We run an aerial survey start-up. Our crews work from farm tracks and forest clearings with no runway, and they need their first aircraft this season. We want a fixed-wing electric observation drone, delivered with its own portable launcher rail.

1. Volume: 40 sets a year, with the first few as early as possible.
2. A motor glider of 4.8 m span, the size our flight approval covers. It flies planned routes by itself.
3. Payload up to 4 kg. The standard load is our 0.42 kg mapping camera, looking down: body 100 × 76 × 26 mm, lens 46 mm across and 10 mm long, two M3 holes 60 mm apart, 5 V supply.
4. At least 4 hours aloft with that camera. Our field chargers serve 44 V packs. Motor power 1.8 kW.
5. Launch at full load in still air, from a patch of rough ground 7 m long, with no mains, engine or compressed air on site. Our sensors stand 10 g.
6. One person readies and fires the launcher, with no hand force above 200 N, and stands at least 1.5 m clear of the tail when it fires. A knock must not set it off.
7. It lands on grass. If main power fails in the air, it must still come down at no more than 9 m/s.
8. The airframe carries 3 g at full load, and flies in light rain.
9. The set travels in a van with 2.7 m of load length, and weighs no more than 60 kg without payload.
10. The maker has machining, sheet-metal, welding, woodworking, plastics forming, printing and electronics shops, and suppliers for castings, mouldings, forgings, extrusions and composite stock. It has no laminating room.

---

**What the brief loads**

Full load is about 20 kg: an estimated 16 kg of aircraft plus 4 kg of payload. Wing area is about 1.29 m². With a lift coefficient of 1.3 the stall is √(2 × 20 × 9.81 / (1.225 × 1.29 × 1.3)) = 13.8 m/s, so I launch at about 17 m/s. The 10 g limit bites hardest with the camera alone, when the aircraft is lightest.

**Getting 20 kg into the air**

1. *Stretched cords on a rail.* An air cylinder needs a compressor, which item 5 rules out. Two latex cords pull an estimated 850 N each when wound up and 420 N each at the end of the stroke.
2. *Rail 4.75 m long, in three sections.* The stroke is 3.46 m. The cords give 1,270 N × 3.46 m = 4.4 kJ; less 15 % losses and 0.13 kJ for the climb, that brings aircraft and 3 kg carriage to a little over 17 m/s. With only two 1.5 m sections the stroke would be 1.7 m. Even a constant pull would then be 2.6 kN, or 13 g on the lightest aircraft.
3. *Cord rollers 0.76 m behind the front end.* Past them the same cords brake the carriage. I estimate 690 J of braking against up to 620 J in the carriage. Each roller takes 2 × 850 = 1,700 N. At the axle's 15 mm seat that is 1,700 × 25 / 331 = 128 MPa, under the 190 MPa at which 303 stainless bar may yield. The sharp corner at the shoulder still needs a fatigue sum.
4. *Carriage wheels above and below the flange.* The cords pull 0.3 m below the aircraft's centre of gravity. That puts 1,700 × 0.3 / 0.226 / 2 = 1.13 kN on each rear top wheel, and lifts the front. Each acetal wheel has a 6200 bearing, good for 2.4 kN at rest; I estimate 1.85 kN as the hook lets go.
5. *Cradle.* A seat behind pushes on a tab under the belly. Two front arms carry the wing and hold a cross rod down until the aircraft slides off. The arms then swing forward against a friction hinge set to 10 N·m.

**Firing from behind the tail**

6. *Hook and lanyard.* A foot pedal alone would put the operator under the tail, which overhangs the hook by 1 m when cocked. The pedal therefore only opens the hook while the cords are slack. A 3 m lanyard fires it. The hook holds a C45 steel roller on needle bearings, so it rolls off instead of scraping. The roller must be hardened, which the model doesn't specify yet.
7. *Safety pin.* A 10 mm pin blocks the pedal, and the link blocks the hook with it.
8. *Hand winch, 8:1.* With rope up to the drum's rim, at 56 mm radius, the crank needs 1,700 × 56 / (8 × 75) = 159 N before friction.

**A 4.8 m wing without laminating**

9. *Three panels, not two.* A joint in the middle would carry about 101 N·m per g; at 3 g an 18 mm joiner (section modulus 518 mm³) would see 585 MPa. With joints 1.0 m out it carries 28 N·m per g, or 162 MPa at 3 g. Aluminium 6061-T6 holds that, as it yields at 240 MPa.
10. *Carbon tubes carry the bending.* The 28 × 24 centre spar sees 97 N·m per g at the wing screws: 3 × 97,000 / 992 = 293 MPa. The 20 × 18.2 outer spar sees about 235 MPa just past the joiner. Both have to be checked against the tube supplier's compressive strength.
11. *Formed skins on foam.* Laminated skins would be stiffer, but the maker can't lay them up. I use 0.75 mm polycarbonate, vacuum-formed, on routed rigid foam that leaves about 30 mm unsupported.
12. *V-tail.* It needs two moving surfaces and two servos, and its panels rise clear of the grass.

**Body, power and landing**

13. *Fuselage.* Plywood frames and trays sit between formed 1.5 mm polycarbonate shells. Sculpted covers are sintered in PA12, which needs no mould, so the first sets aren't held up.
14. *Battery.* 44 V × 30 Ah = 1.32 kWh, 5.4 kg, in the front fuselage. It comes out through the hatch with the wing on.
15. *Motor.* A direct-drive outrunner peaks at 3 N·m and about 5,700 rpm, which is 1.8 kW. It draws 1,800 / 44 = 41 A, or an estimated 45 A with losses, under the 60 A fuse.
16. *Folding propeller.* A fixed blade of 230 mm radius would reach 131 mm below the keel on landing. Foam pads line the belly.
17. *Control surfaces.* An aileron at 25 m/s needs about 383 Pa × 0.06² × 0.68 × 0.3 = 0.28 N·m. Its servo gives 0.6 N·m through equal 15 mm arms.
18. *Parachute, 3 m.* At 20 kg and a drag coefficient of 0.8 it sinks at 7.5 m/s. Its latch also runs from a separate back-up supply.

**Wiring**

- Battery, fuse, arming plug, controller, motor: pulling the plug stops the motor only.
- A separately fused power board feeds the servos and the autopilot, which supplies radio and camera; each servo has its own resettable fuse.
- Plugs sit at the wing root, each wing joint and the boom joint. The ailerons' leads run in grooves in the foam.
- The satellite receiver lies in the boom, about 0.7 m from the battery and its currents.
- The launcher has no electrics.

**Making**

- Rail: sawn extrusion. Legs: sawn tube.
- Carriage plates, cheeks, hook, pedal and ground plate: laser-cut.
- Rollers, wheels, axles, studs and spacers: turned.
- Skins and shells: vacuum-formed, then trimmed. Cores: routed.
- Covers, wing tips, tail and ribs with shaped edges: sintered PA12.
- Fuselage frames, bulkheads and trays: laser-cut plywood, but for the aluminium frame that carries the launch tab.
- Bought: carbon tubes, motor, blades, servos, battery, electronics, parachute, winch, bearings and fasteners.

**Assembly and service**

1. Join the rail sections; fit legs, rollers, release, foot and winch.
2. Build the carriage on the bench, run it on from the front, then fit the buffers.
3. Bond trays and frames, and close them with the shells. Add nose, motor, belly cover and propeller.
4. Build the boom with its tail, and bolt it on with four M4 screws.
5. Bond spars, ribs and cores, then the lower skins with the servo frames on them. Hang the ailerons, close the panels with the upper skins, and fit the servos.
6. Pack the parachute and fit its hatch. Plug in and screw down the wing through its fairing; load the battery.
7. In the field: stake the base, latch the carriage with slack ropes, insert the pin, seat the aircraft, load its battery, wind up, arm, lay the firing lanyard out behind the tail, draw the pin and fire. The motor starts after launch.

**Check against the brief**

- 40 sets a year, the first early: to be tested. The rail's extrusion die and the forming tools must be ordered first.
- Planned routes: autopilot and satellite receiver are fitted; to be tested in flight.
- Span 4.8 m: met, 2 × (1,000 + 1,406 × cos 5.3°) = 4.80 m.
- Payload 4 kg: partly met. Lift and launch are sized for it, but room is short: between the landing pads the bay is 108 mm long, and about 54 mm deep above the pane. The camera fits; a 4 kg sensor needs its own mount, and if it is bulky another belly cover and pads.
- Four hours: to be tested. The pack allows an average of 330 W if fully drained; the power for climb, cruise and electronics has to be worked out against that.
- 44 V: met. 1.8 kW: met as the motor's peak; at its rated 2 N·m it gives 1.2 kW. If the buyer means continuous power, the motor must be larger. How much the propeller takes up is to be tested.
- Launch speed at full load: to be tested; calculated at 1.2 times the stall.
- 10 g: not yet met. 1,700 N / 19.6 kg is under 9 g with the camera alone, but the jerk as the hook lets go comes on top. It can nearly double the load, which takes even the full aircraft, at 1,700 N / 23 kg or 7.5 g, well past 10 g. The belly seat must damp the push so that the peak stays under 10 g, with room behind the cross rod for the seat's give; with the camera alone the ropes must also be wound up less. The lighter aircraft can leave more slowly; the pull it needs has to be worked out.
- 7 m patch: met for launcher and cocked aircraft, about 5.9 m, with no outside power. The operator stands 1.9 m behind the tail, so about 0.8 m off the patch; whether the clearings allow this is a question for the buyer.
- Hand force: to be tested with friction; 159 N at the crank, and an estimated 150 N on the lanyard. If friction adds more than 41 N, the winch needs a longer crank. Lifting the fully loaded aircraft into the cradle also takes about 200 N, which leaves no margin. The battery therefore goes in afterwards, and the lift takes (20 − 5.4) × 9.81 = 143 N.
- Clear of the tail: met, about 1.9 m against 1.5 m, with the 3 m lanyard drawn taut.
- Knock: partly met. While the safety pin is in, a knock can't fire it. Once the pin is drawn, only the undercut hook and the pedal's spring hold, and a 1.5 m line on the pin would leave the operator less than 1 m to the side of the tail at that moment. The pin's line is therefore 3 m long. With the hand 0.9 m above the pin it reaches √(3² − 0.9²) = 2.86 m, at least 1.9 m clear of the tail. The firing lanyard must be laid out behind the tail before the pin is drawn. With the pin out, and a slack strap to catch the carriage, the wound-up hook must also stand knocks in a test; a stiffer pedal spring would help it, but adds to the pull on the lanyard.
- Grass landing and light rain: to be tested. The cooling slots stay open, so the motor controller behind them needs a spray shield, which has yet to be drawn.
- Descent: 7.5 m/s calculated; the sink rate and the parachute's opening shock are to be tested.
- 3 g: to be tested on the first wing. The tubes' stresses are as above. With open pockets the upper skin would span about 89 × 80 mm over each aileron servo, and 74 mm over the fuselage, and might buckle at these places. Two foam ribs above each servo, and two foam cores between the wing blocks, bring both spans down to the 30 mm or so of the rest, clear of the servos, the parachute's sling, the leads and the pitot hose.
- Van: met. The longest piece is the rear rail with its foot left on, about 2.4 m for a load length of 2.7 m.
- 60 kg: to be tested. The budget is 48 kg, though my piece-by-piece estimate is nearer 55 kg. Weigh the first set.

The carriage brake has little energy to spare, and a carriage that outruns it can fly off the front. The buffers must become stops that absorb its 620 J without the cords' help; their travel and weight have to be worked out.

Two more points stay open. The centre of gravity moves forward by an estimated 14 % of the chord between camera and full payload, so both ends need test flights. Before those, the balance limits have to be worked out, and tail ballast added if full payload exceeds them. The recoil needs stakes from the field kit; their length must be settled for soft ground.

The model that follows doesn't have the carriage stops, the damped seat, the spray shield and the latch roller's hardening yet. These four and the hook's knock test hold up its release; the winding can be settled in launch tests.

design.py (build123d, millimetres) builds the pieces and their assembly, and ends with product, the parts list, where each made piece names the folder of its shop programs. Its other words: bodies: what moves as one, the first standing still; joins: how the copies of a body hold; joints: a tree, each at 0 in the pose drawn; after: joints that move first; holds_by: the pair that keeps a setting, or hand, or load; lifts_off: kept on by its weight, or free to be pulled out; loose: taken away before the rest moves; stops: copies that meet at the end of a range; loops: pins that close a linkage; couples: gears, screws, belts and cables; springs: their two ends; cables: drawn only; order: each copy with the way it comes from, and how far; show: about six seconds of the product at work; comes_out: pulls right out; in_place: wound, tied or threaded where it sits; yearly: how many are made in a year; spec: the ratings, loads, sizes and flows of such a product; drives: what moves each axis; tools: tool points with their payload; unit: two parts of one bought reducer or screw. Part 1 of 5:

FILE: design.py
"""A 4.8 m motor-glider drone on its elastic catapult."""

import math
from bisect import bisect
from functools import cache
from itertools import accumulate

from build123d import *


SIDES = (-1, 1)  # left, right
GLUE = 0.18  # bond line
CLEAR = {2.5: 2.9, 3: 3.4, 4: 4.5, 5: 5.5, 6: 6.6, 8: 9}  # clearance holes
PRESS, BUSH_PRESS, POM_PRESS = 0.02, 0.04, 0.09  # interference on the diameter: a dowel (and its m6 oversize) or a wrapped bush in aluminium, a bearing in acetal

# ---- Catapult. Places are (u, w): aft along the rail from its front end, and up from its running face.
ELEVATION = 9.3
SECTION, REAR_SECTION = 1500, 1750
RAIL_END = 2 * SECTION + REAR_SECTION
RAIL_W, RAIL_H, FLANGE_W, FLANGE_T = 30, 96, 60, 6
SLOT_WS = (-21, -51, -81)  # 30 series profile, slot 8
SLOT_OPEN, SLOT_LIP, SLOT_WIDE, SLOT_DEEP = 8.2, 2.2, 16.5, 9
SPIGOT_L, SPIGOT_H, SPIGOT_T, SPIGOT_W, SPIGOT_PLAY = 400, 64, 8, -45, 0.4
SPIGOT_PIN_AT, SPIGOT_PIN_D = 120, 6
CONNECTOR_L, CONNECTOR_SCREW = 130, 45
SPLICE_L, SPLICE_H, SPLICE_T, SPLICE_SCREWS = 168, 31, 5, (-72, -30, 30, 72)
BUFFER_U, BUFFER_D, BUFFER_H = 22, 15, 14

LEG_U, LEG_Y, LEG_PLATE, LEG_SCREWS = 503, 32, (106, 124, 8), (-42, 42)
FOOT = (62, 661, -1251)  # point of a spike
LEG_D, LEG_WALL, LEG_SINK, LEG_BOLT_AT = 40, 2, 16, 37
SOCKET_D, SOCKET_WALL, SOCKET_L = 45, 2, 100
SPIKE_L, SPIKE_CONE, SPIKE_TIP, SPIKE_SPIGOT, SPIKE_EYE = 105, 72, 9, 40, 50
FERRULE_D, FERRULE_WALL, FERRULE_L, SPIKE_PIN_D = 43, 1.4, 22, 6

ROLLER_U, ROLLER_W, ROLLER_Y = 759, -125, 37
ROLLER_D, ROLLER_CORE, ROLLER_L, ROLLER_FLANGE, ROLLER_LIP = 114, 60, 54, 5, 2
ROLLER_BEARING = (15, 32, 9)  # 6002
AXLE_D, BRACKET_H, BRACKET_BOSS, BRACKET_FROM, BRACKET_TO, BRACKET_SCREWS = 20, 13, 19, -80, 46, (-72, -55, -38, 34)
BRACKET_DOWEL, BRACKET_DOWEL_IN = (8, 30), 12  # takes the cords' pull into the rail
CORD_D, ROPE_D, KNOT_U = 20, 4, 4500  # 28 mm latex tube, as thin as it is when wound up
LANYARD_D, FIRING_COIL, PIN_COIL = 3, (150, 85, 45, 9), (35, 122, 45, 10)  # on the ground plate: middle, radius, turns

CHEEK_T, TOWER_U = 4, 4713
CHEEK_OUTLINE = [(TOWER_U, 1), (TOWER_U, 58, 8), (4800, 58, 14), (4820, -28, 12), (4866, -40, 16), (4970, -150, 40), (5100, -284, 30), (5150, -308, 12), (5146, -345, 20)]
CHEEK_FRONT = [(4976, -300, 60), (4905, -226, 60), (4795, -95, 20), (4672, -95, 6), (4672, -7, 6), (RAIL_END + 1, -7), (RAIL_END + 1, 1)]  # the foot is broad enough to house the pedal
CHEEK_SCREWS = [(4688, SLOT_WS[0]), (4735, SLOT_WS[0]), (4712, SLOT_WS[1]), (4688, SLOT_WS[2]), (4735, SLOT_WS[2])]
SPACER_D, SPACER_BORE, PIVOT_PLAY = 12, 6.4, 0.05
HOOK_AT, HOOK_T, HOOK_LINK, JAW_GAP, JAW_DEEP, JAW_UNDERCUT = (4760, 28), 8, (30, 4), 2, 9, 2
HOOK_EYE, EYE_D, EYE_MOUTH, EYE_R, PIVOT_BUSH, HUB_D = (-21.5, 53), 6, 9, 8, (14, 12, 8), 22
PEDAL_AT, PEDAL_LINK, PEDAL_PEG, PEDAL_STUD, PEDAL_SWING = (5115, -345), (-36, -17), (-95, -40), (-112, 23), 13
PEDAL_LOCK, LOCK_D, LOCK_GRIP, LOCK_TIP, LOCK_TRAVEL = (-78, -8), 10, 40, 9.5, 55
CHEEK_SPACERS = [HOOK_AT, PEDAL_AT, (RAIL_END + SPACER_D / 2, -66), (4900, -180)]
ANCHOR_AT = (4970, -232)
LINK_W, LINK_T, PIN_D, COLLAR_D = 13, 4, 6, 28
PEG_D, PEG_L, PEG_NECK, NECK_D, STUD_D, SPRING_Y = 28, 110, 21, 20, 10, 33
SPRING_D, SPRING_WIRE, SPRING_COILS, SPRING_FREE = 20, 2, 22, 84
BLOCK_X, BLOCK_L, BLOCK_H, BLOCK_BOLTS, BLOCK_SCREWS, BLOCK_BOLT_Z, BLOCK_TAP = 4976, 90, 25, (-32, 32), (-14, 14), 14, 14
GROUND_T, GROUND_HALF, STAKE_AT, STAKE_D = 4, [(-116, 125, 25), (165, 232, 35), (250, 110, 40)], [(-92, 98), (158, 190)], 18
WINCH_AT, WINCH_D, WINCH_W, WINCH_PINION, WINCH_SCREWS, WINCH_BASE_T = (4722, -214), 116, 60, (12, 62), (-72, -94, -116, -138), 8
WINCH_GUIDE, GUIDE_D, GUIDE_PIN_D = (-43, 92), 24, 10  # roller fairlead
CRANK_R, WINCH_RATIO = 75, 8

# ---- Carriage. Places are (x, w), x aft of the cradle's shaft.
CARRIAGE_U, PLATE_Y, PLATE_T = 866, 45, 5
PLATE_OUTLINE = [(-63, 4, 8), (-47, 27, 10), (-16, 38, 10), (10, 56, 6), (24, 63, 8), (300, 67, 30), (545, 183, 20), (574, 194, 6), (576, 208, 4), (614, 210, 5), (618, 190, 8),
                 (588, 184, 20), (553, 160, 40), (384, 12, 20), (292, -46, 20), (268, -51, 16), (222, -26, 8), (221, 8, 5), (69, 8, 5), (58, -20, 15), (33, -43, 20), (15, -53, 16), (-8, -46, 20), (-61, -38, 8)]
TRUSS_WINDOWS = [[(258, 37), (285, 17), (261, -4)], [(281, 48), (315, 60), (316, 28), (302, 24)], [(289, -10), (304, 6), (320, -14), (295, -28)], [(331, 48), (354, 32), (354, 10), (333, 1)],
                 [(344, 76), (378, 92), (381, 52), (359, 46)], [(402, 103), (434, 104), (404, 54)], [(420, 56), (445, 97), (470, 102)], [(417, 113), (452, 131), (443, 111)],
                 [(466, 139), (495, 151), (476, 126)], [(478, 109), (495, 138), (505, 131)]]
TOP_WHEELS, LOW_WHEELS = (47, 241), (15, 271)
WHEEL_D, WHEEL_RIM, WHEEL_Y, WHEEL_TREAD, WHEEL_L, WHEEL_LIP, WHEEL_PLAY = 42, 50, 22.5, 8, 12.5, 2, 0.6
WHEEL_BEARING = (10, 30, 9)  # 6200-2RS
TIE_AT, LATCH_AT, TIE_D, LATCH_D = (-30, 16), (375, HOOK_AT[1]), 14, 22
# The latch roller runs on two needle bearings HK1210
NEEDLE_BEARING_BORE = 12  # shaft diameter, inside the needles
NEEDLE_BEARING_OD = 16  # outside diameter, once pressed in
NEEDLE_BEARING_L = 10  # width
NEEDLE_BEARING_NEEDLE = 1.5  # needle diameter
NEEDLE_BEARING_N = 22  # needles
NEEDLE_BEARING_WALL = 0.5  # cup wall
CORD_PIN, CORD_PIN_D, CORD_PIN_L = (-44, -24), 16, 40
SHAFT_W, SHAFT_D, SHAFT_FLATS, BUSH_D = 14, 10, 8, 12
FRICTION_WASHER, DISC_SPRING, DISC_FITTED, SHAFT_TUBE = (24, 18.3, 1.5), (20, 10.2, 1.1), 1.2, (16, 1.5)
ARM_Y, ARM_T, ARM_W, ARM_L, ARM_HEEL = 75, 6, 20, 180, 22
STOP_BLOCK, STOP_SCREWS, STOP_TAP = (16, 30, 32), (7, 22), 13
REST_OUTLINE = [(-38, 0, 4), (-12, 0, 3), (-9, -21, 5), (9, -21, 5), (12, 1, 3), (148, 6, 3), (148, 15, 3), (78, 14, 8), (-12, 86, 4)]
REST_WINDOW, REST_TIP, PAD_T = [(-26, 11, 3), (62, 14, 2), (-15, 75, 3)], (-20, -8), 3
REST_DOWEL, DOWEL_D = -14, 5
REST_LIP, CLIMB = [(9, 30, 2), (-7, 7.5, 1.5), (-7, 4.5, 1.2), (6.5, 4.5, 1)], 8  # round the aircraft's launch rod, open the way that it leaves; a rod set down on it slides off
SEAT_FROM, SEAT_TO, SEAT_LOW, SEAT_SCREWS, SEAT_TONGUE = 578, 694, 190, ((590, 199), (606, 199)), 40
SEAT_LIP, TAB_PLAY = 7, 0.6

# ---- Aircraft. Places are (x, y, z): aft of the nose, to the right, and up from the thrust line.
NOSE_AT = (368, 270)
HALF_W, NOSE_R, SIDE_R = 68, 39, 790
# station, keel, foot of the flat side, top of the flat side, crown, fullness
HULL = [(20, -39, 0, 0, 39, 2), (30, -47, -9, -5, 42, 2.05), (52, -61, -30, 16, 48, 2.15), (76, -71, -45, 32, 55, 2.3), (97, -78, -55, 38, 59, 2.4), (134, -87, -66, 42, 65, 2.5), (173, -93, -70, 44, 68, 2.6),
        (252, -98, -72, 47, 73, 2.6), (334, -99, -72, 48, 76, 2.6), (450, -99, -72, 49, 77, 2.6), (790, -99, -72, 49, 80, 2.6), (835, -97, -70, 49, 80, 2.6), (987, -76, -50, 49, 80, 2.6),
        (1140, -54, -29, 49, 80, 2.6), (1316, -33, -10, 55, 81, 2.5), (1620, -3, 17, 58, 78, 2.4), (1900, 26, 42, 61, 76, 2.3), (1940, 30, 45, 61, 76, 2.3)]
WIDTHS = [(232, HALF_W), (800, HALF_W), (1140, 55), (1316, 44), (1620, 30), (1940, 19)]
KEEL_DRAFT = 0.07
COWL_X, PANEL_X, BAY_X, WING_X, CHUTE_X, DECK_X, BOOM_X, CONE_X, TAIL_END = 20, 30, 97, 470, 800, 1082, 1122, 1690, 1926
FLAT_X, DECK_Z = WIDTHS[0][0], 49
SHELL, COWL_WALL, PRINT_WALL, SEAM = 1.5, 3.2, 1.4, 0.4
BAND_X, INLET = 76, (38, 72, -10, 4)
PLY, BULKHEAD_T, TRAY_T = 3, 6, 4
FRAME_Y, FRAME_FROM, FRAME_LOW = HALF_W - SHELL - GLUE, 240, -66
FRAME_WINDOWS = [(252, 350, -24, 32), (364, 456, -24, 32), (556, 620, 4, 34), (634, 720, 4, 34), (534, 620, -54, -22), (634, 782, -54, -22)]
LAUNCH_ROD, LAUNCH_ROD_D = (459, -44), 6  # holds the nose down while the tab is pushed
BATTERY_TRAY, BATTERY_TRAY_Z, BATTERY_TABS = (BAY_X + GLUE, 524), -39, (300, 410)
AVIONICS_TRAY, AVIONICS_Z, AVIONICS_TABS = (545, CHUTE_X - BULKHEAD_T - GLUE), -10, (585, 710)
TAB_L, CHUTE_TRAY_Z, LONGERON = 30, -35, (46, 38, 8)
LAUNCH_T, LAUNCH_TAB, TAB_FOOT, BOOM_BOLTS = 5, (30, -72), (42, 5), [(30, 30), (-30, 30), (30, -22), (-30, -22)]
BOOM_FORMER_X, LAP = 1410, (20, 0.75)  # a strip laps each seam between the shells
COWL_SCREW_AT = (24, 58, 39.2)  # station, angle from the crown, radius of its seat
COVER_SCREWS, HATCH_SCREWS = (112, 448), (107, 460)
BATTERY, BATTERY_X, BATTERY_PAD, STRAP_XS, STRAP_W = (325, 108, 75), 190, 5, (215, 425), 20
BATTERY_PLUG_AT, BATTERY_STOP_TOP, BATTERY_STOP_TAB = (-20, 12), 25, (-12, 18)
FRONT_STOP, FRONT_STOP_SCREWS, HANDLE = (30, 3, 90), (18, 34), (250, 390, 1.5)
CAMERA, CAMERA_X, LENS, CAMERA_SCREWS, PANE = (100, 76, 26), 340, (46, 10), (-30, 30), (54, 44, 1.5)
LANDING_PADS, LANDING_PAD_T, LANDING_PAD_Y = (248, 268, 396, 416), 20, 40
ESC, ESC_X, ESC_SCREWS = (62, 44, 20), 163, (-36, 36)
FUSE_X, FUSE, FUSE_EARS, ARMING_AT, ARMING = 236, (46, 20, 18), 30, (375, -54), (22, 11)
BOARD_FUSE, BOARD_FUSE_AT, BACKUP, BACKUP_AT = (24, 12, 18), (191, -46), (35, 70, 15), (770, -22)
AUTOPILOT, AUTOPILOT_AT, DAMPER_T = (85, 44, 22), (610, -34), 4
BOARD, BOARD_AT, BOARD_HOLES, STANDOFF_H = (132, 70, 1.6), (678, 25), (61, 30), 8
BOARD_PLUGS = {"supply": (-60, 18), "backup": (28, -21.5), "wing": (44.25, 19.5), "tail": (45.5, -0.5), "latch": (41, -19), "pilot": (44.75, -30.5)}
MODEM, MODEM_AT, SENSOR, SENSOR_AT = (57, 30, 13), (710, -40), (26, 18, 10), (580, 30)
GNSS_X, GNSS, SHELF_END, SHELF_Z, TAIL_PLUG_X = 1200, (50, 14), 1232, 40, 1133  # in the boom, 0.7 m from the battery
CHUTE, CHUTE_AT, LATCH_Z, CHUTE_HINGE, KNUCKLE_D = (200, 78, 86), 950, 57, (DECK_X - 4, 84), 7  # the hinge stands above the crown, so that the hatch folds right back
PILOT_CHUTE_D, PILOT_CHUTE_Z, RISER_D, BRIDLE_SLIT, SLIT_W, TAPE = 50, 74, 6, (582, 62), 28, (48, 0.2)
SLING, SLING_SLEEVE, SLING_WINDOW, SLING_END = (16, 1.5), (30, 28.1, 70), (108, 152, 24), 290
MOTOR_X, MOTOR_D, MOTOR_L, MOTOR_PCD, MOTOR_SHAFT, FIREWALL, MOTOR_SPACER = 27, 50, 60, 30, 8, (60, 2), (8, 4.3, 5)
SPINNER_L, YOKE, YOKE_X, FORK_W, PIVOT_R = 19, (104, 18, 12), 4, 8.2, 46
PROP_CLOCK, BLADE_FOLD, BLADE_ROOT = 30, 25, 8
BLADE = [(14, 9, 0, 6.5), (40, 24, 20, 4.5), (66, 33, 20, 3.6), (92, 34, 17, 3), (118, 31, 14, 2.4), (144, 25, 12, 1.9), (168, 16, 11, 1.4), (184, 5, 10, 0.9)]  # radius, chord, pitch angle, thickness

# ---- Wing. Places are (x, s, z) in a panel: aft of the root's leading edge, along the span, and up from the chord.
CHORD, CENTRE_HALF, PANEL_L, TIP_S = 328, 1000, 1406, 1200
CROWN, BELLY = 0.225, 0.028  # a flat-bottomed section, 10.6 % thick
SKIN, DIHEDRAL, LE_SWEEP, TE_SWEEP = 0.75, 5.3, 4.9, 3
TIP_EDGE = [(1255, 109), (1290, 119), (1326, 139), (1346, 160), (1364, 183), (1384, 212), (PANEL_L, 248)]  # span, leading edge
JOINT_GAP, ROOT_S, SPIGOT_IN = 2, 4, 8
SPAR_X, SPAR_Z, SPAR, OUTER_SPAR, OUTER_SPAR_END, JOINER, JOINER_IN, JOINER_BEND = 121, 11.2, (28, 24), (20, 18.2), 703, (18, 4), 200, 5
SLEEVE, INCIDENCE_PIN_AT, INCIDENCE_PIN, PIN_IN, PIN_SLOT = (23.8, 18.25), (260, 6), (6, 24), 12, 9
REAR_SPAR_AT, REAR_SPAR, TIP_SPAR_AT, TIP_SPAR, TIP_SPAR_FROM = (236, 7.5), (10, 8), (147, 5), (12, 10), 557
CENTRE_RIB_Y, DUCT_X, DUCT_Z, DUCT_D = ARM_Y - ARM_T / 2, 178, 9, 10
CENTRE_CORE, CORE_BAYS, OUTER_BAYS = (74, 985), 5, (36, 266, 450, 540, 703, 840, 974, 1191)
CORE_END, CORE_SOLID, CORE_NOSE, CORE_CELL, CORE_WEB, CORE_RIB, CORE_R = 0.93, 0.83, 13, 30, 5, 10, 6.5  # the first two are parts of the chord
WING_SCREWS, WING_SCREW_Y, WING_BLOCK_T, BEARER, WING_POST = (535, 742), 45, 16, (15, 12), (14, CLEAR[5], 10)
LOCK_SCREW_Y, PLUG_AT, PLUG, PLUG_FLOAT, ROOT_PLUG_D, COUPLING_D = 900, (DUCT_X, DUCT_Z), (24, 10, 12), 1.5, 20, 8
FAIRING_TOP = [(WING_X, 62, 78), (500, 82, 86.5), (540, 86.5, 91.5), (590, 87, 92), (680, 78, 86), (CHUTE_X, 53, 80)]  # station, top of the side, crown
PITOT_AT, PITOT_L = (86, 500), 120
AERIAL_AT, AERIAL_L = (141, 1270), 150
AILERON_S, AILERON_L, AILERON_C, AILERON_R, AILERON_SWING, AILERON_SERVO_S = 620, 680, 60, 7, 20, 100
HINGE_PIN, HINGE_GAP, HINGE_BLOCK_T, COVE_LIP, COVE_WALL = (3, 20), 0.5, 8, 4.5, 9
AILERON_BUSH, HINGE_BUSH, BUSH_PLAY, HORN_FOOT = (4.5, 3, 3), (3.5, 2, 3), 0.03, (22, 14)
SERVO, SERVO_AXIS, SERVO_NECK, SERVO_EARS = (30, 10, 35), 7, 3.5, 19
SERVO_COVER, SERVO_COVER_T, SERVO_COVER_SCREWS, SERVO_SLOT_Y = 54, 1.5, 22.5, 19
HORN_R, HORN_OUT, HORN_T, ROD_L, ROD_D, ROD_OFF, ROD_LEG, ROD_BEND = 15, 8, 2.5, 80, 2, 4.5, 10, 3

# ---- Tail. Places are (x, s, z) in a panel, x as on the fuselage.
V_ANGLE, V_Z, TAIL_THICK = 35, 54, 0.11
TAIL_LE, TAIL_TE, TAIL_HINGE, STUB_S, TAIL_S = (1697, 1728), (1936, 1924), 1878, 152, 572
TAIL_TIP = [(1715, 552), (1765, 565), (1812, 569), (1873, 560), (1916, 538), (1926, 500)]
RUDDER_FROM, RUDDER_R, RUDDER_SWING, KNUCKLES, KNUCKLE_L, HINGE_WIRE = 45, 5.5, 25, (39, 300, 490), 10, 2
TAIL_SPAR_X, TAIL_SPAR, TAIL_SPAR_S, TAIL_PEG_X, TAIL_RIBS = 1758, (10, 8), (9, 470), 1845, (230, 306, 384, 460)
TAIL_FRAME_T, TAIL_FRAME_HOLE, TAIL_PORTS, TAIL_LOCK_S, TAIL_LOCK_Z = 14, (28, 24), (1732, 1802), 45, 9.2
TAIL_TIP_S, RUDDER_SPLIT = 512, 400  # bonded joints, so that each piece fits the printer
TAIL_SERVO_S, TAIL_SERVO_Z, TAIL_WALL, VENT_AT = 122, 7.6, 1, (1880, 64)


# ---------------------------------------------------------------- geometry
def sin(a):
    return math.sin(math.radians(a))


def cos(a):
    return math.cos(math.radians(a))


def tan(a):
    return math.tan(math.radians(a))


def steps(a, b, count):
    return [a + (b - a) * k / count for k in range(count + 1)]


def blend(rows, x):
    """The row at x, on curves that pass through the given rows and never overshoot them."""
    k = min(max(bisect([r[0] for r in rows], x) - 1, 0), len(rows) - 2)
    h = rows[k + 1][0] - rows[k][0]
    t, out = (x - rows[k][0]) / h, []
    for i in range(1, len(rows[0])):
        rates = [(b[i] - a[i]) / (b[0] - a[0]) for a, b in zip(rows, rows[1:])]
        slopes = [rates[0], *(2 * p * q / (p + q) if p * q > 0 else 0 for p, q in zip(rates, rates[1:])), rates[-1]]
        out.append((1 + 2 * t) * (1 - t) ** 2 * rows[k][i] + t * (1 - t) ** 2 * h * slopes[k] + t * t * (3 - 2 * t) * rows[k + 1][i] + t * t * (t - 1) * h * slopes[k + 1])
    return out


def outline(corners):
    """A face in XY through corners (x, y) or (x, y, radius)."""
    if sum(a[0] * b[1] - a[1] * b[0] for a, b in zip(corners, [*corners[1:], corners[0]])) < 0:
        corners = corners[::-1]
    turns = []
    for a, b, c in zip([corners[-1], *corners], corners, [*corners[1:], corners[0]]):
        at = Vector(*b[:2])
        back, on = (Vector(*a[:2]) - at).normalized(), (Vector(*c[:2]) - at).normalized()
        r, half = (b[2] if len(b) > 2 else 0), back.get_angle(on) / 2
        turns.append([at + back * (r / tan(half)), at + (back + on).normalized() * (r / sin(half) - r), at + on * (r / tan(half))] if r else [at])
    edges = []
    for turn, following in zip(turns, [*turns[1:], turns[0]]):
        edges += [Edge.make_three_point_arc(*turn)] if len(turn) > 1 else []
        edges += [Edge.make_line(turn[-1], following[0])] if (turn[-1] - following[0]).length > 1e-6 else []
    return Face(Wire(edges))


def spline(points):
    return Edge.make_spline([Vector(p) for p in points], parameters=list(range(len(points))))


def closed(*parts):
    """A wire through curves and points in turn, with straight lines between them."""
    edges, ends = [], [(p @ 0, p @ 1) if isinstance(p, Edge) else (Vector(p), Vector(p)) for p in parts]
    for part, (_, end), (start, _) in zip(parts, ends, [*ends[1:], ends[0]]):
        edges += [part] if isinstance(part, Edge) else []
        edges += [Edge.make_line(end, start)] if (end - start).length > 1e-6 else []
    return Wire(edges)


def flat(wire):
    """The face in a wire that lies in XY, looking up."""
    face = Face(wire)
    return face if face.normal_at().Z > 0 else -face


def rod(a, b, d):
    a, b = Vector(a), Vector(b)
    return Solid.make_cylinder(d / 2, (b - a).length, Plane(a, z_dir=b - a))


def boss(x, y, z0, z1, d):
    return rod((x, y, z0), (x, y, z1), d)


def slab(x0, x1, y0, y1, z0, z1):
    return Solid.make_box(abs(x1 - x0), abs(y1 - y0), abs(z1 - z0), Plane((min(x0, x1), min(y0, y1), min(z0, z1))))


def prism(face, place, depth):
    """A face of XY, laid at place and drawn out along its z."""
    return place * Solid.extrude(face, (0, 0, depth))


def holes(places, d):
    with Locations(*places):
        Circle(d / 2, mode=Mode.SUBTRACT)


def countersink(x, y, z, d, way=-1):
    """The room for an ISO 10642 head whose face lies at z."""
    return Solid.make_cone(1.13 * d, CLEAR[d] / 2, 1.13 * d - CLEAR[d] / 2, Plane((x, y, z), z_dir=(0, 0, way)))


def turned(profile):
    """A round piece about z, from its half section (radius, z)."""
    with BuildPart() as piece:
        with BuildSketch(Plane.XZ):
            add(outline(profile))
        revolve(axis=Axis.Z)
    return piece.part


def tube(outside, inside, length):
    with BuildPart() as piece:
        with BuildSketch():
            Circle(outside / 2)
            if inside:
                Circle(inside / 2, mode=Mode.SUBTRACT)
        extrude(amount=length)
    return piece.part


def facing(side):
    """Turns z to the left or the right."""
    return Rot(-90 * side, 0, 0)


def flank(side):
    """Turns z to the left or the right, with y up."""
    return facing(side) * Rot(0, 0, 90 + 90 * side)


def upright(y, thickness):
    """Stands a flat piece on edge, fore and aft, with its middle at y."""
    return Pos(0, y + thickness / 2, 0) * Rot(90, 0, 0)


def athwart(x):
    """Stands a flat piece across the fuselage, with its front face at x."""
    return Location(Plane.YZ.offset(x))


DOWN, AFT, FORWARD = Rot(180, 0, 0), Rot(0, 90, 0), Rot(0, -90, 0)

LEG_TOP = Vector(LEG_U, LEG_Y, -RAIL_H - LEG_PLATE[2])
LEG_WAY, LEG_REACH = (Vector(FOOT) - LEG_TOP).normalized(), (Vector(FOOT) - LEG_TOP).length
LEG_L, LEG_MITRE = round(LEG_REACH - LEG_SINK - SPIKE_L), LEG_WAY.get_angle(Vector(0, 0, -1))
SPIKE_END = LEG_TOP + LEG_WAY * (LEG_SINK + LEG_L + SPIKE_L)
UP = Vector(-sin(ELEVATION), 0, cos(ELEVATION))
RAIL = Pos(0, 0, SPIKE_TIP / 2 * sin(LEG_WAY.get_angle(-UP)) - SPIKE_END.dot(UP)) * Rot(0, ELEVATION, 0)
CARRIAGE = RAIL * Pos(CARRIAGE_U, 0, 0)
AIR = RAIL * Pos(NOSE_AT[0], 0, NOSE_AT[1])
INCIDENCE = math.degrees(math.atan(BELLY))
WING_IN_AIR = Pos(WING_X + SKIN, 0, DECK_Z + GLUE + SKIN + CHORD * sin(INCIDENCE)) * Rot(0, INCIDENCE, 0)
WING = AIR * WING_IN_AIR


def leg_place(side):
    """On the leg plate, z down the leg, x outward in the plane of its lean."""
    way = Vector(LEG_WAY.X, side * LEG_WAY.Y, LEG_WAY.Z)
    return RAIL * Location(Plane((LEG_U, side * LEG_Y, LEG_TOP.Z), x_dir=Vector(0, 0, 1) - way * way.Z, z_dir=way))


def on_rail(x, z):
    """(u, w) of a place given from the floor."""
    p = (RAIL.inverse() * Pos(x, 0, z)).position
    return p.X, p.Z


def swung(point, angle):
    return point[0] * cos(angle) - point[1] * sin(angle), point[0] * sin(angle) + point[1] * cos(angle)


def beside(a, b):
    return a[0] + b[0], a[1] + b[1]


def half_width(x):
    return HALF_W - SIDE_R + math.sqrt(SIDE_R**2 - (FLAT_X - x) ** 2) if x < FLAT_X else blend(WIDTHS, x)[0]


def hull(x):
    """Half width, keel, foot and top of the flat side, crown and fullness of the fuselage at x."""
    return half_width(x), *blend(HULL, x)


def contour(row, part, inset=0.0, count=14):
    """Points (y, z) at even steps up the right side: round the "keel", over the "roof", from the keel to the deck ("side"), or "all"."""
    half, keel, foot, top, crown, full = row
    half, lean = half - inset, KEEL_DRAFT * min((full - 2) / 0.3, 1)
    quarter = [(sin(a) ** (2 / full), max(cos(a), 0) ** (2 / full)) for a in steps(0, 90, 120)]
    low = [(half * y, foot - z * (foot - keel - inset - lean * half * y)) for y, z in quarter]
    high = [(half * y, top + z * (crown - inset - top - lean * half * y)) for y, z in quarter[::-1]]
    fine = {"keel": low, "roof": high, "side": [*low, high[0]], "all": low + high}[part]
    run = [0, *accumulate(math.dist(a, b) for a, b in zip(fine, fine[1:]))]
    spots = [(bisect(run, s) - 1, s) for s in steps(0, run[-1], count)[1:-1]]
    return [fine[0], *(tuple(a + (b - a) * (s - run[i]) / (run[i + 1] - run[i]) for a, b in zip(fine[i], fine[i + 1])) for i, s in spots), fine[-1]]


def ring(x, inset=0.0, row=None):
    """The fuselage's whole section at x."""
    points = contour(row or hull(x), "all", inset, 24)
    return closed(spline([(x, y, z) for y, z in points]), spline([(x, -y, z) for y, z in points[::-1]]))


def arch(x, part, inset, row=None, lift=0.0):
    """The two curves of the keel or the roof at x, from left to right."""
    points = contour(row or hull(x), part, inset, 10)[:: 1 if part == "roof" else -1]
    points = [(points[0][0], points[0][1] + lift), *points[1:]]
    return [(x, -y, z) for y, z in points], [(x, y, z) for y, z in points[::-1]]


def arch_solid(stations, part, inset, lift=0.0):
    return Solid.make_loft([closed(*map(spline, arch(x, part, inset, lift=lift))) for x in stations])


def arch_shell(stations, part, wall, lift):
    """A cover of even wall, open at both ends, whose rim stands off the flat side by lift."""
    return Solid.make_loft([closed(*map(spline, arch(x, part, 0, lift=lift)), *(spline(c[::-1]) for c in arch(x, part, wall, lift=lift)[::-1])) for x in stations])


def half_shell(stations, part, side):
    """One half of a formed shell, which is parted on the plane of symmetry."""
    wires = []
    for x in stations:
        outer, inner = ([(x, side * max(y, GLUE / 2), z) for y, z in contour(hull(x), part, inset, 28)] for inset in (0, SHELL))
        wires.append(closed(spline(outer), spline(inner[::-1])))
    return Solid.make_loft(wires)


def seam_z(row, part, inset, y):
    """Height of the "keel" or the "roof" at y from the middle."""
    half, keel, foot, top, crown, full = row
    lean, bulge = KEEL_DRAFT * min((full - 2) / 0.3, 1) * abs(y), (1 - abs(y / (half - inset)) ** full) ** (1 / full)
    return foot - bulge * (foot - keel - inset - lean) if part == "keel" else top + bulge * (crown - inset - top - lean)


def seam_curves(x, row, part, inset, width):
    return [[(x, y, seam_z(row, part, inset, y)) for y in steps(a, b, 4)] for a, b in ((-width / 2, 0), (0, width / 2))]


def seam_band(rows, part, inset, size):
    """A strip along the middle of the keel or the roof, from inset inward."""
    width, thick = size
    return Solid.make_loft([closed(*map(spline, seam_curves(x, row, part, inset, width)), *(spline(c[::-1]) for c in seam_curves(x, row, part, inset + thick, width)[::-1])) for x, row in rows])


def lap_notch(x, part):
    """What a bulkhead leaves free for the strip on a seam, in (y, z)."""
    a, out = LAP[0] / 2 + 0.5, -9 if part == "keel" else 9
    edge = [(y, seam_z(hull(x), part, SHELL + LAP[1] + 2.5 * GLUE, y)) for y in (-a, 0, a)]
    return outline([*edge, (a, edge[2][1] + out), (-a, edge[0][1] + out)])


def bulkhead_face(x, part="all", inset=SHELL + GLUE):
    points = contour(hull(x), part, inset, 24)
    return flat(closed(spline(points), spline([(-y, z) for y, z in points[::-1]])))


def side_outline(grow=0.0, end=WING_X):
    """The pointed outline of a nose side panel, in (x, z)."""
    stations = [PANEL_X + (WING_X - PANEL_X) * t * t for t in steps(0, 1, 22)]
    low, high = ([(x - grow * (1 - k / 22), hull(x)[i] + way * grow) for k, x in enumerate(stations)] for i, way in ((2, -1), (3, 1)))
    return flat(closed(spline(low), spline(high[::-1]))) & outline([(0, -200), (end, -200), (end, 200), (0, 200)])


def side_band(side, outer, inner):
    """What lies between two depths under the nose's flat side."""
    def edge(depth):
        r, centre = SIDE_R - depth, HALF_W - SIDE_R
        return [(FLAT_X - r * sin(a), side * (centre + r * cos(a))) for a in (16, 8, 0)]
    a, b = edge(outer), edge(inner)
    wire = closed(Edge.make_three_point_arc(*a), (WING_X + 9, a[-1][1]), (WING_X + 9, b[-1][1]), Edge.make_three_point_arc(*b[::-1]))
    return prism(flat(wire), Pos(0, 0, -120), 240)


def inlet_faces():
    x0, x1, z0, z1 = INLET
    return [outline([(x0 + 3, z1 - 3.5, 1), (x1, z1 - 3.5, 1), (x1, z1, 1), (x0 + 6, z1, 1)]), outline([(x0, z0 + 2, 1), (x1, z0, 1), (x1, z0 + 3.5, 1), (x0 + 2, z0 + 5.5, 1)])]


def edges_at(s):
    """Leading edge and chord of an outer panel; s = 0 is also the centre panel."""
    front = s * tan(LE_SWEEP) if s <= TIP_S else blend([(TIP_S - 60, (TIP_S - 60) * tan(LE_SWEEP)), (TIP_S, TIP_S * tan(LE_SWEEP)), *TIP_EDGE], s)[0]
    return front, CHORD - s * tan(TE_SWEEP) - front


def foil_point(t, up):
    return t * t, (1 - t * t) * (CROWN * t if up > 0 else -BELLY * (1 - (1 - t) ** 7))


def foil(s, up, off=0.0, end=None):
    """Points (x, z) along the inside of the upper or lower skin, or off outside it, from the nose to x = end."""
    front, chord = edges_at(s)
    points = []
    for t in steps(0, 1 if end is None else math.sqrt((end - front) / chord), 18):
        (x, z), (xa, za), (xb, zb) = (foil_point(v, up) for v in (t, t - 1e-6, t + 1e-6))
        k = up * off / math.hypot(xb - xa, zb - za)
        points.append((front + chord * x - k * (zb - za), chord * z + k * (xb - xa)))
    return points


def foil_z(s, x, up, off=0.0):
    return foil(s, up, 0, x)[-1][1] + up * off


def foil_wire(s, y, off, end=None, blunt=False):
    upper, lower = ([(x, y, z) for x, z in foil(s, up, off, end)[3 * blunt:]] for up in (1, -1))
    return closed(spline(upper), spline(lower[::-1]))


def rib_end(s):
    return sum(edges_at(s)) - 16


def rib_face(s, end=None):
    upper, lower = (foil(s, up, -GLUE / 2, end or rib_end(s)) for up in (1, -1))
    return flat(closed(spline(upper), spline(lower[::-1])))


def skin_wire(s, y, up):
    inner, outer = ([(x, y, z) for x, z in foil(s, up, off)] for off in (0, SKIN))
    return closed(spline([*outer[:-1], (inner[-1][0], y, up * SKIN)]), spline(inner[::-1]))


def panel_in_wing(side):
    return Pos(0, side * CENTRE_HALF, SPAR_Z) * Rot(side * DIHEDRAL, 0, 0) * Pos(0, 0, -SPAR_Z)


def outer_spar_z(s):
    return SPAR_Z - s * tan(DIHEDRAL - JOINER_BEND)


def hinge_in_panel(side):
    """On the aileron's hinge, at its middle, square to the wing's flat underside."""
    return Pos(sum(edges_at(AILERON_S)), side * AILERON_S, 0) * Rot(0, 0, side * TE_SWEEP) * Rot(0, -INCIDENCE, 0) * Pos(-AILERON_C, 0, AILERON_R - SKIN - GLUE / 2)


AILERON_TILT = math.degrees(math.atan((AILERON_R - SKIN - GLUE / 2) / AILERON_C))
SKIN_Z = SKIN + GLUE - AILERON_R  # what is glued in the lower skin starts here, from the hinge
TAIL_TILT = math.degrees(math.asin((RUDDER_R - 0.5) / (TAIL_TE[0] - TAIL_HINGE)))


def linkage(hinge, outboard, s, radius, tilt, servo_z):
    """Places of servo, horn and pushrod for a surface. hinge: x aft, y along the hinge, z away from the side that the horn is on."""
    horn = Pos(0, s, 0) * Rot(0, -tilt, 0) * Pos(0, 0, -radius)
    eye = (horn * Pos(0, 0, -HORN_OUT)).position
    rise = eye.Z - (servo_z - HORN_R)
    servo = Pos(eye.X - math.sqrt(ROD_L**2 - rise**2), s, servo_z)
    pushrod = servo * Pos(0, 0, -HORN_R) * Rot(0, -math.degrees(math.asin(rise / ROD_L)), 0) * facing(outboard)
    cover = servo * Pos(SERVO_AXIS, -outboard * SERVO_SLOT_Y, -SERVO[1] / 2) * Rot(0, 0, 90 - 90 * outboard)
    places = dict(hinge=Pos(), horn=horn, case=servo * facing(outboard), arm=servo * facing(outboard) * Rot(0, 0, 90 - 90 * outboard), pushrod=pushrod, cover=cover)
    return {name: hinge * place for name, place in places.items()}


def aileron_linkage(side):
    return linkage(hinge_in_panel(side), side, -side * AILERON_SERVO_S, AILERON_R, 0, SKIN_Z + SERVO[1] / 2)


def tail_in_air(side):
    """y runs out along the panel on both sides; z is up on the right and down on the left."""
    return Pos(0, 0, V_Z) * Rot(90 - side * (90 - V_ANGLE), 0, 0)


def tail_linkage(side):
    hinge = tail_in_air(side) * Pos(TAIL_HINGE, 0, 0) * (DOWN if side > 0 else Pos())
    return linkage(hinge, -side, -side * TAIL_SERVO_S, RUDDER_R, TAIL_TILT, SERVO[1] / 2 - TAIL_SERVO_Z)


def tail_wire(s, wall=0.0):
    """The fixed tail's section at s, up to the hinge."""
    front, back = (a + (b - a) * s / TAIL_S for a, b in (TAIL_LE, TAIL_TE))
    thick = TAIL_THICK * (back - front) * blend([(0, 1), (TAIL_TIP_S, 1), (540, 0.8), (TAIL_S, 0.3)], s)[0] - 2.5 * wall
    front, end = front + 2.5 * wall, TAIL_HINGE - (COVE_WALL + wall - TAIL_WALL if wall else COVE_LIP - 1)
    upper = [(front + (back - front) * t * t, s, thick * t * (1 - t * t) + (0.4 - 0.7 * wall) * t * t) for t in steps(0, math.sqrt((end - front) / (back - front)), 12)]
    return closed(spline([(x, y, -z) for x, y, z in upper[::-1]]), spline(upper))


def tail_plan():
    return prism(flat(closed((1650, 0), (1650, TAIL_TIP[0][1] - 20), Edge.make_spline([Vector(p) for p in TAIL_TIP]), (TAIL_TE[0], RUDDER_FROM), (TAIL_TE[0], 0))), Pos(0, 0, -30), 60)


def servo_window():
    """What a servo and its arm need in a frame, from the middle of the cover."""
    a, b = SERVO_COVER / 2 - 3, SERVO_COVER_SCREWS - 4.5
    return outline([(a, -8), (a, 8), (b, 8), (b, a), (-b, a), (-b, 8), (-a, 8), (-a, -8), (-b, -8), (-b, -a), (b, -a), (b, -8)])


COVER_CORNERS = [(x * SERVO_COVER_SCREWS, y * SERVO_COVER_SCREWS) for x in SIDES for y in SIDES]
EAR_Y = SERVO_SLOT_Y - SERVO_NECK - SERVO[2] / 2
WHEEL_AT = [*((x, WHEEL_D / 2) for x in TOP_WHEELS), *((x, -FLANGE_T - WHEEL_PLAY - WHEEL_D / 2) for x in LOW_WHEELS)]
LINK_ENDS = beside(HOOK_AT, HOOK_LINK), beside(PEDAL_AT, PEDAL_LINK)
SPRING_ENDS = ANCHOR_AT, beside(PEDAL_AT, PEDAL_STUD)
SPRING_L = round(math.dist(*SPRING_ENDS) + STUD_D + SPRING_WIRE + 0.1, 1)
TO_AIR = CARRIAGE_U - NOSE_AT[0]  # from the carriage's x to the aircraft's
BATTERY_Z, BATTERY_STOP_X = BATTERY_TRAY_Z + TRAY_T + BATTERY_PAD, BATTERY_X + BATTERY[0]


# ---------------------------------------------------------------- rail, legs and rollers
def t_slot():
    """A slot's outline as (along the face, depth), from one lip round to the other."""
    half = [(SLOT_OPEN / 2, 0), (SLOT_OPEN / 2, SLOT_LIP), (SLOT_WIDE / 2, SLOT_LIP), (SLOT_WIDE / 2, 4.8), (4, SLOT_DEEP)]
    return half + [(-a, d) for a, d in half[::-1]]


def rail_profile():
    """The extrusion's outline and its hollows, in (y, w)."""
    half = [(FLANGE_W / 2 - 1, 0), (FLANGE_W / 2, -1), (FLANGE_W / 2, 1 - FLANGE_T), (FLANGE_W / 2 - 1, -FLANGE_T), (RAIL_W / 2, -FLANGE_T),
            *((RAIL_W / 2 - d, w + a) for w in SLOT_WS for a, d in t_slot()), (RAIL_W / 2, 1.5 - RAIL_H), (RAIL_W / 2 - 1.5, -RAIL_H)]
    rim = half + [(a, d - RAIL_H) for a, d in t_slot()] + [(-y, w) for y, w in half[::-1]]
    y, h = (SPIGOT_T + SPIGOT_PLAY) / 2, (SPIGOT_H + SPIGOT_PLAY) / 2
    core = [(y, SPIGOT_W - h), (y, SPIGOT_W + h), (-y, SPIGOT_W + h), (-y, SPIGOT_W - h)]
    cells = [[(side * 6.2, w - 8), (side * 9.5, w - 4.7), (side * 13, w - 4.7), (side * 13, w + 4.7), (side * 9.5, w + 4.7), (side * 6.2, w + 8)]
             for side in SIDES for w in ((a + b) / 2 for a, b in zip(SLOT_WS, SLOT_WS[1:]))]
    return rim, [core, *cells]


def rail(length, pinned):
    rim, hollows = rail_profile()
    with BuildPart() as section:
        with BuildSketch(Plane.YZ):
            add(outline(rim))
            add([outline(h) for h in hollows], mode=Mode.SUBTRACT)
        extrude(amount=length)
        if pinned:
            add(rod((length - SPIGOT_PIN_AT, -RAIL_W, SLOT_WS[1]), (length - SPIGOT_PIN_AT, RAIL_W, SLOT_WS[1]), SPIGOT_PIN_D + 0.1), mode=Mode.SUBTRACT)
            add(boss(ROLLER_U, 0, -RAIL_H, SPIGOT_W - SPIGOT_H / 2 + 1, BRACKET_DOWEL[0] + 0.1), mode=Mode.SUBTRACT)
    return section.part


def make_rail_section():
    return rail(SECTION, True)


def make_rear_rail():
    return rail(REAR_SECTION, False)


def make_spigot():
    a, h = SPIGOT_L / 2, SPIGOT_H / 2
    with BuildPart() as spigot:
        with BuildSketch():
            add(outline([(x * p, y * q) for x, y, run in ((1, -1, 1), (1, 1, -1), (-1, 1, 1), (-1, -1, -1)) for p, q in ((a - 15, h), (a, h - 4))[::run]]))  # tapered to lead in
            with Locations((-55, 0), (55, 0), (140, 0)):
                SlotOverall(60, 26, mode=Mode.SUBTRACT)
            holes([(-SPIGOT_PIN_AT, SLOT_WS[1] - SPIGOT_W)], SPIGOT_PIN_D - PRESS)
        extrude(amount=SPIGOT_T)
    return spigot.part


def make_splice_plate():
    a, h = SPLICE_L / 2, SPLICE_H / 2
    with BuildPart() as plate:
        with BuildSketch():
            add(outline([(-a, -h, 14), (a, -h, 14), (a, h, 3), (-a, h, 3)]))
            holes([(x, 0) for x in SPLICE_SCREWS], CLEAR[6])
        extrude(amount=SPLICE_T)
        add([countersink(x, 0, SPLICE_T, 6) for x in SPLICE_SCREWS], mode=Mode.SUBTRACT)
    return plate.part


def slot_bar(length, taps):
    """A bought nut or connector for slot 8; the profile's face is z = 0."""
    half = [(3.9, -0.8), (3.9, -SLOT_LIP), (7.9, -SLOT_LIP), (7.9, -4.6), (4.5, -8)]
    with BuildPart() as bar:
        with BuildSketch(Plane.YZ):
            add(outline(half + [(-y, z) for y, z in half[::-1]]))
        extrude(amount=length / 2, both=True)
        add([rod((x, 0, 0), (x, 0, -SLOT_DEEP), 6) for x in taps], mode=Mode.SUBTRACT)
    return bar.part


def make_slot_nut():
    return slot_bar(16, [0])


def make_slot_connector():
    return slot_bar(CONNECTOR_L, [-CONNECTOR_SCREW, CONNECTOR_SCREW])


def make_buffer():
    return turned([(0, -8), (3, -8), (3, 0), (BUFFER_D / 2, 0), (BUFFER_D / 2, BUFFER_H, 1), (0, BUFFER_H)])


def make_leg_plate():
    with BuildPart() as plate:
        with BuildSketch():
            a, b = LEG_PLATE[0] / 2, LEG_PLATE[1] / 2
            add(outline([(-a, -13, 8), (-30, -b - 4, 22), (30, -b - 4, 22), (a, -13, 8), (a, 13, 8), (30, b + 4, 22), (-30, b + 4, 22), (-a, 13, 8)]))
            holes([(x, 0) for x in LEG_SCREWS], CLEAR[6])
        extrude(amount=LEG_PLATE[2])
    return plate.part


def make_leg_socket():
    with BuildPart() as socket:
        with BuildSketch(Plane.XY.offset(-SOCKET_D)):
            Circle(SOCKET_D / 2)
            Circle(SOCKET_D / 2 - SOCKET_WALL, mode=Mode.SUBTRACT)
        extrude(amount=SOCKET_D + SOCKET_L)
        split(bisect_by=Plane((0, 0, 0), z_dir=(-sin(LEG_MITRE), 0, cos(LEG_MITRE))))
        add(rod((-SOCKET_D, 0, LEG_BOLT_AT), (SOCKET_D, 0, LEG_BOLT_AT), 8.2), mode=Mode.SUBTRACT)
    return socket.part


LEG_HOLES = (LEG_BOLT_AT - LEG_SINK, 8.2), (LEG_L - FERRULE_L / 2, SPIKE_PIN_D + 0.1)
SPIKE_HOLES = (-FERRULE_L / 2, SPIKE_PIN_D - PRESS), (SPIKE_L - SPIKE_EYE + 10, 8)


def make_leg():
    with BuildPart() as leg:
        add(tube(LEG_D, LEG_D - 2 * LEG_WALL, LEG_L))
        add([rod((-LEG_D, 0, z), (LEG_D, 0, z), d) for z, d in LEG_HOLES], mode=Mode.SUBTRACT)
    return leg.part


def make_ferrule():
    with BuildPart() as ferrule:
        add(tube(FERRULE_D, FERRULE_D - 2 * FERRULE_WALL, FERRULE_L))
        add(rod((-LEG_D, 0, FERRULE_L / 2), (LEG_D, 0, FERRULE_L / 2), SPIKE_PIN_D + 0.1), mode=Mode.SUBTRACT)
    return ferrule.part


def spike_profile():
    r, spigot = FERRULE_D / 2, LEG_D / 2 - LEG_WALL - 0.15
    return [(0, -SPIKE_SPIGOT), (spigot - 1, -SPIKE_SPIGOT), (spigot, 1 - SPIKE_SPIGOT), (spigot, 0), (r, 0), (r, SPIKE_L - SPIKE_CONE), (SPIKE_TIP / 2, SPIKE_L), (0, SPIKE_L)]


def make_spike():
    with BuildPart() as spike:
        add(turned(spike_profile()))
        add([rod((-LEG_D, 0, z), (LEG_D, 0, z), d) for z, d in SPIKE_HOLES], mode=Mode.SUBTRACT)
    return spike.part


def bracket_face():
    top, r = -RAIL_H - ROLLER_W, BRACKET_BOSS
    low = top - BRACKET_H
    return outline([(BRACKET_FROM, top), (BRACKET_FROM, low, 5), (-r - 7, low, 6), (-r, -r, 15), (r, -r, 15), (r + 4, low, 6), (BRACKET_TO, low, 5), (BRACKET_TO, top)])


def make_roller_bracket():
    with BuildPart() as bracket:
        with BuildSketch():
            add(bracket_face())
            Circle(AXLE_D / 2, mode=Mode.SUBTRACT)
        extrude(amount=RAIL_W)
        add([rod((x, 0, RAIL_W / 2), (x, 40, RAIL_W / 2), CLEAR[6]) for x in BRACKET_SCREWS], mode=Mode.SUBTRACT)
        add(rod((0, 0, RAIL_W / 2), (0, -40, RAIL_W / 2), 6), mode=Mode.SUBTRACT)  # set screw
        add(rod((0, -RAIL_H - ROLLER_W - BRACKET_DOWEL_IN - 1, RAIL_W / 2), (0, 40, RAIL_W / 2), BRACKET_DOWEL[0] - PRESS), mode=Mode.SUBTRACT)
    return bracket.part


def stepped(profile, tap, depth):
    """A shaft that is the same at both ends and tapped there, from the outside of one half."""
    half = [(tap / 2, profile[-1][1]), (tap / 2, profile[-1][1] - depth), (0, profile[-1][1] - depth)]
    whole = [*profile, *half]
    return turned([*[(r, -z) for r, z in whole[::-1]], *whole])


def axle_profile():
    r, seat, shoulder, end = AXLE_D / 2 - 0.02, ROLLER_BEARING[0] / 2 - 0.005, ROLLER_Y + ROLLER_LIP, ROLLER_Y + ROLLER_L - 0.5
    return [(r, shoulder - 0.5), (r - 0.5, shoulder), (seat, shoulder), (seat, end - 0.5), (seat - 0.5, end)]


def make_roller_axle():
    with BuildPart() as axle:
        add(stepped(axle_profile(), 8, 16))
    return axle.part


def roller_bore():
    """A bearing's seat from each end; the land between them keeps the roller on its bearings."""
    r, inner, outer = (ROLLER_BEARING[1] - POM_PRESS) / 2, ROLLER_LIP + ROLLER_BEARING[2], ROLLER_L - ROLLER_BEARING[2]
    return [(r + 0.5, ROLLER_L), (r, ROLLER_L - 0.5), (r, outer), (r - 2, outer), (r - 2, inner), (r, inner), (r, 0.5), (r + 0.5, 0)]


def make_cord_roller():
    r, core, a, b = ROLLER_D / 2, ROLLER_CORE / 2, ROLLER_FLANGE, ROLLER_L - ROLLER_FLANGE
    return turned([(r - 0.5, 0), (r, 0.5), (r, a), (core, a), (core, b), (r, b), (r, ROLLER_L - 0.5), (r - 0.5, ROLLER_L), *roller_bore()])


ROLLER_SPACER = (19, 15.4, ROLLER_L - ROLLER_LIP - 2 * ROLLER_BEARING[2])


def make_roller_spacer():
    return tube(*ROLLER_SPACER)


# ---------------------------------------------------------------- rear foot, release and winch
CHEEK_FEET = [on_rail(BLOCK_X + x, GROUND_T) for x in (BLOCK_L / 2 + 16, -BLOCK_L / 2 - 58)]
FOOT_BOLTS = [on_rail(BLOCK_X + x, GROUND_T + BLOCK_BOLT_Z) for x in BLOCK_BOLTS]


def make_cheek():
    with BuildPart() as cheek:
        with BuildSketch():
            add(outline([*CHEEK_OUTLINE, *CHEEK_FEET, *CHEEK_FRONT]))
            holes([*CHEEK_SCREWS, *CHEEK_SPACERS, *FOOT_BOLTS, ANCHOR_AT], CLEAR[6])
            holes([beside(PEDAL_AT, PEDAL_LOCK)], LOCK_D + 0.3)
            for point, over, d in ((PEDAL_PEG, 0, NECK_D), (PEDAL_STUD, 1, STUD_D)):  # the peg's slot stops the pedal both ways
                path = [Vector(beside(PEDAL_AT, swung(point, a))) for a in (-over, PEDAL_SWING / 2, PEDAL_SWING + over)]
                path = [path[0] + (path[2] - path[0]).normalized() * 0.3, path[1], path[2] - (path[2] - path[0]).normalized() * 0.3]
                SlotArc(Edge.make_three_point_arc(*path), d + 0.7, mode=Mode.SUBTRACT)
        extrude(amount=CHEEK_T)
    with BuildPart() as centred:
        add(cheek.part.moved(Pos(-RAIL_END, 0, 0)))
    return centred.part


CHEEK_SPACER = (SPACER_D - PIVOT_PLAY, SPACER_BORE, RAIL_W)

def make_cheek_spacer():
    return tube(*CHEEK_SPACER)


def make_pivot_bush():
    outside, inside, length = PIVOT_BUSH
    return tube(outside + BUSH_PRESS, inside, length)


PEDAL_HUB = (HUB_D, PIVOT_BUSH[0], RAIL_W - 0.6)


def make_pedal_hub():
    """Fills the room between the cheeks, so that a foot on the end of the peg can't tilt the lever."""
    return tube(*PEDAL_HUB)


COLLAR = (COLLAR_D, SPACER_D + 0.4, (RAIL_W - HOOK_T) / 2 - 0.3)


def make_collar():
    return tube(*COLLAR)


def make_hook(bore=PIVOT_BUSH[0]):
    jaw, over, lean = TOWER_U - LATCH_D - JAW_GAP - HOOK_AT[0], LATCH_D / 2 + 2.5, tan(JAW_UNDERCUT)
    with BuildPart() as hook:
        with BuildSketch():
            add(outline([(jaw + JAW_DEEP * lean, -JAW_DEEP, 1), (jaw - over * lean, over, 2), (-30, over, 6),  # the cords' pull draws the undercut jaw shut
                         (-12, -14, 10), (12, -14, 10), (40, -5, 7), (40, 13, 7), (8, 18, 20), (-13, 27, 3), *(beside(HOOK_EYE, (x * EYE_R, EYE_R)) + (EYE_R - 0.5,) for x in (1, -1)), (-31, 29, 3),
                         (jaw - 12, 27, 6), (jaw - 22, 13, 3), (jaw - 5, -JAW_DEEP, 1)]))  # the sloping nose rides over the latch roller
            holes([(0, 0)], bore)
            holes([HOOK_LINK], PIN_D + 0.3)
            holes([HOOK_EYE], EYE_D)  # for the firing lanyard
        extrude(amount=HOOK_T)
        eye = [edge for edge in hook.edges().filter_by(GeomType.CIRCLE) if edge.is_closed and math.dist(tuple(edge.arc_center)[:2], HOOK_EYE) < 1]
        chamfer(eye, (EYE_MOUTH - EYE_D) / 2)  # so that it doesn't chafe the line
    return hook.part


def make_pedal_lever():
    with BuildPart() as lever:
        with BuildSketch():
            add(outline([(0, 0), PEDAL_STUD, PEDAL_PEG]))
            offset(amount=COLLAR_D / 2)
            Circle(HUB_D / 2 + 6)
            holes([(0, 0)], HUB_D + 0.2)
            holes([PEDAL_LINK], PIN_D + 0.3)
            holes([PEDAL_LOCK], LOCK_D + 0.3)
            holes([PEDAL_PEG], CLEAR[8])
            holes([PEDAL_STUD], CLEAR[6])
        extrude(amount=HOOK_T)
    return lever.part


def make_release_link():
    length = math.dist(*LINK_ENDS)
    with BuildPart() as link:
        with BuildSketch():
            SlotCenterToCenter(length, LINK_W)
            holes([(-length / 2, 0), (length / 2, 0)], PIN_D + 0.3)
        extrude(amount=LINK_T)
    return link.part


PIN_GRIP = HOOK_T + LINK_T + 0.6


def make_clevis_pin():
    r = PIN_D / 2
    return turned([(0, -2), (5, -2), (5, 0), (r, 0), (r, PIN_GRIP), (2.5, PIN_GRIP), (2.5, PIN_GRIP + 0.75), (r, PIN_GRIP + 0.75), (r, PIN_GRIP + 2), (r - 0.5, PIN_GRIP + 2.5), (0, PIN_GRIP + 2.5)])


def stud_profile(d, length, head, head_l):
    """A stud with a head, which a screw holds by its foot at z = 0."""
    return [(d / 2 - 0.4, 0), (d / 2, 0.4), (d / 2, length - head_l), (head / 2, length - head_l), (head / 2, length - 1), (head / 2 - 1, length)]


def stud(profile, tap, depth):
    return turned([(0, depth), (tap / 2, depth), (tap / 2, 0), *profile, (0, profile[-1][1])])


STUD_END = SPRING_Y + SPRING_D / 2 + 4.5
PEG = stud_profile(NECK_D, PEG_NECK + PEG_L, PEG_D, PEG_L)
ANCHOR_STUD = stud_profile(STUD_D, STUD_END - RAIL_W / 2 - CHEEK_T, SPRING_D - 1, 4)
PEDAL_SPRING_STUD = stud_profile(STUD_D, STUD_END - HOOK_T / 2, SPRING_D - 1, 4)
CORD_STUD = stud_profile(CORD_PIN_D, CORD_PIN_L, 22, 4)


def make_pedal_peg():
    return stud(PEG, 8, 15)


def make_anchor_stud():
    return stud(ANCHOR_STUD, 6, 10)


def make_pedal_stud():
    return stud(PEDAL_SPRING_STUD, 6, 12)


def make_pedal_spring():
    inside, r = SPRING_D - 2 * SPRING_WIRE, (SPRING_D - SPRING_WIRE) / 2
    with BuildPart() as spring:
        add(tube(SPRING_D, inside, SPRING_L))
        add([rod((0, -SPRING_D, z), (0, SPRING_D, z), inside) for z in (r, SPRING_L - r)], mode=Mode.SUBTRACT)  # the hooks' eyes
    return spring.part


def make_safety_pin():
    r, end = LOCK_D / 2, -LOCK_GRIP - LOCK_TIP
    with BuildPart() as pin:
        add(turned([(0, end), (r - 1.5, end), (r, end + 1.5), (r, 0), (7, 0), (7, 3), (r, 3), (r, 13, 0.8), (0, 13)]))
        add([slab(side * 2.5, side * LOCK_D, -LOCK_D, LOCK_D, 3, 13) for side in SIDES], mode=Mode.SUBTRACT)
        with Locations(Location((0, 0, 21.5), (90, 0, 0))):
            Torus(11.5, 1)
    return pin.part


def make_foot_block():
    with BuildPart() as block:
        Box(BLOCK_L, RAIL_W, BLOCK_H, align=(Align.CENTER, Align.CENTER, Align.MIN))
        add([rod((x, -RAIL_W, BLOCK_BOLT_Z), (x, RAIL_W, BLOCK_BOLT_Z), CLEAR[6]) for x in BLOCK_BOLTS], mode=Mode.SUBTRACT)
        add([rod((x, 0, 0), (x, 0, BLOCK_TAP), 5) for x in BLOCK_SCREWS], mode=Mode.SUBTRACT)
    return block.part


def make_ground_plate():
    with BuildPart() as plate:
        with BuildSketch():
            add(outline([*GROUND_HALF, *((x, -y, r) for x, y, r in GROUND_HALF[::-1])]))
            holes([(x, side * y) for x, y in STAKE_AT for side in SIDES], STAKE_D)
            holes([(x, 0) for x in BLOCK_SCREWS], CLEAR[5])
        extrude(amount=GROUND_T)
        add([countersink(x, 0, 0, 5, 1) for x in BLOCK_SCREWS], mode=Mode.SUBTRACT)
    return plate.part


WINCH_TOP, WINCH_IN = -RAIL_H - WINCH_AT[1], WINCH_W / 2 + 4
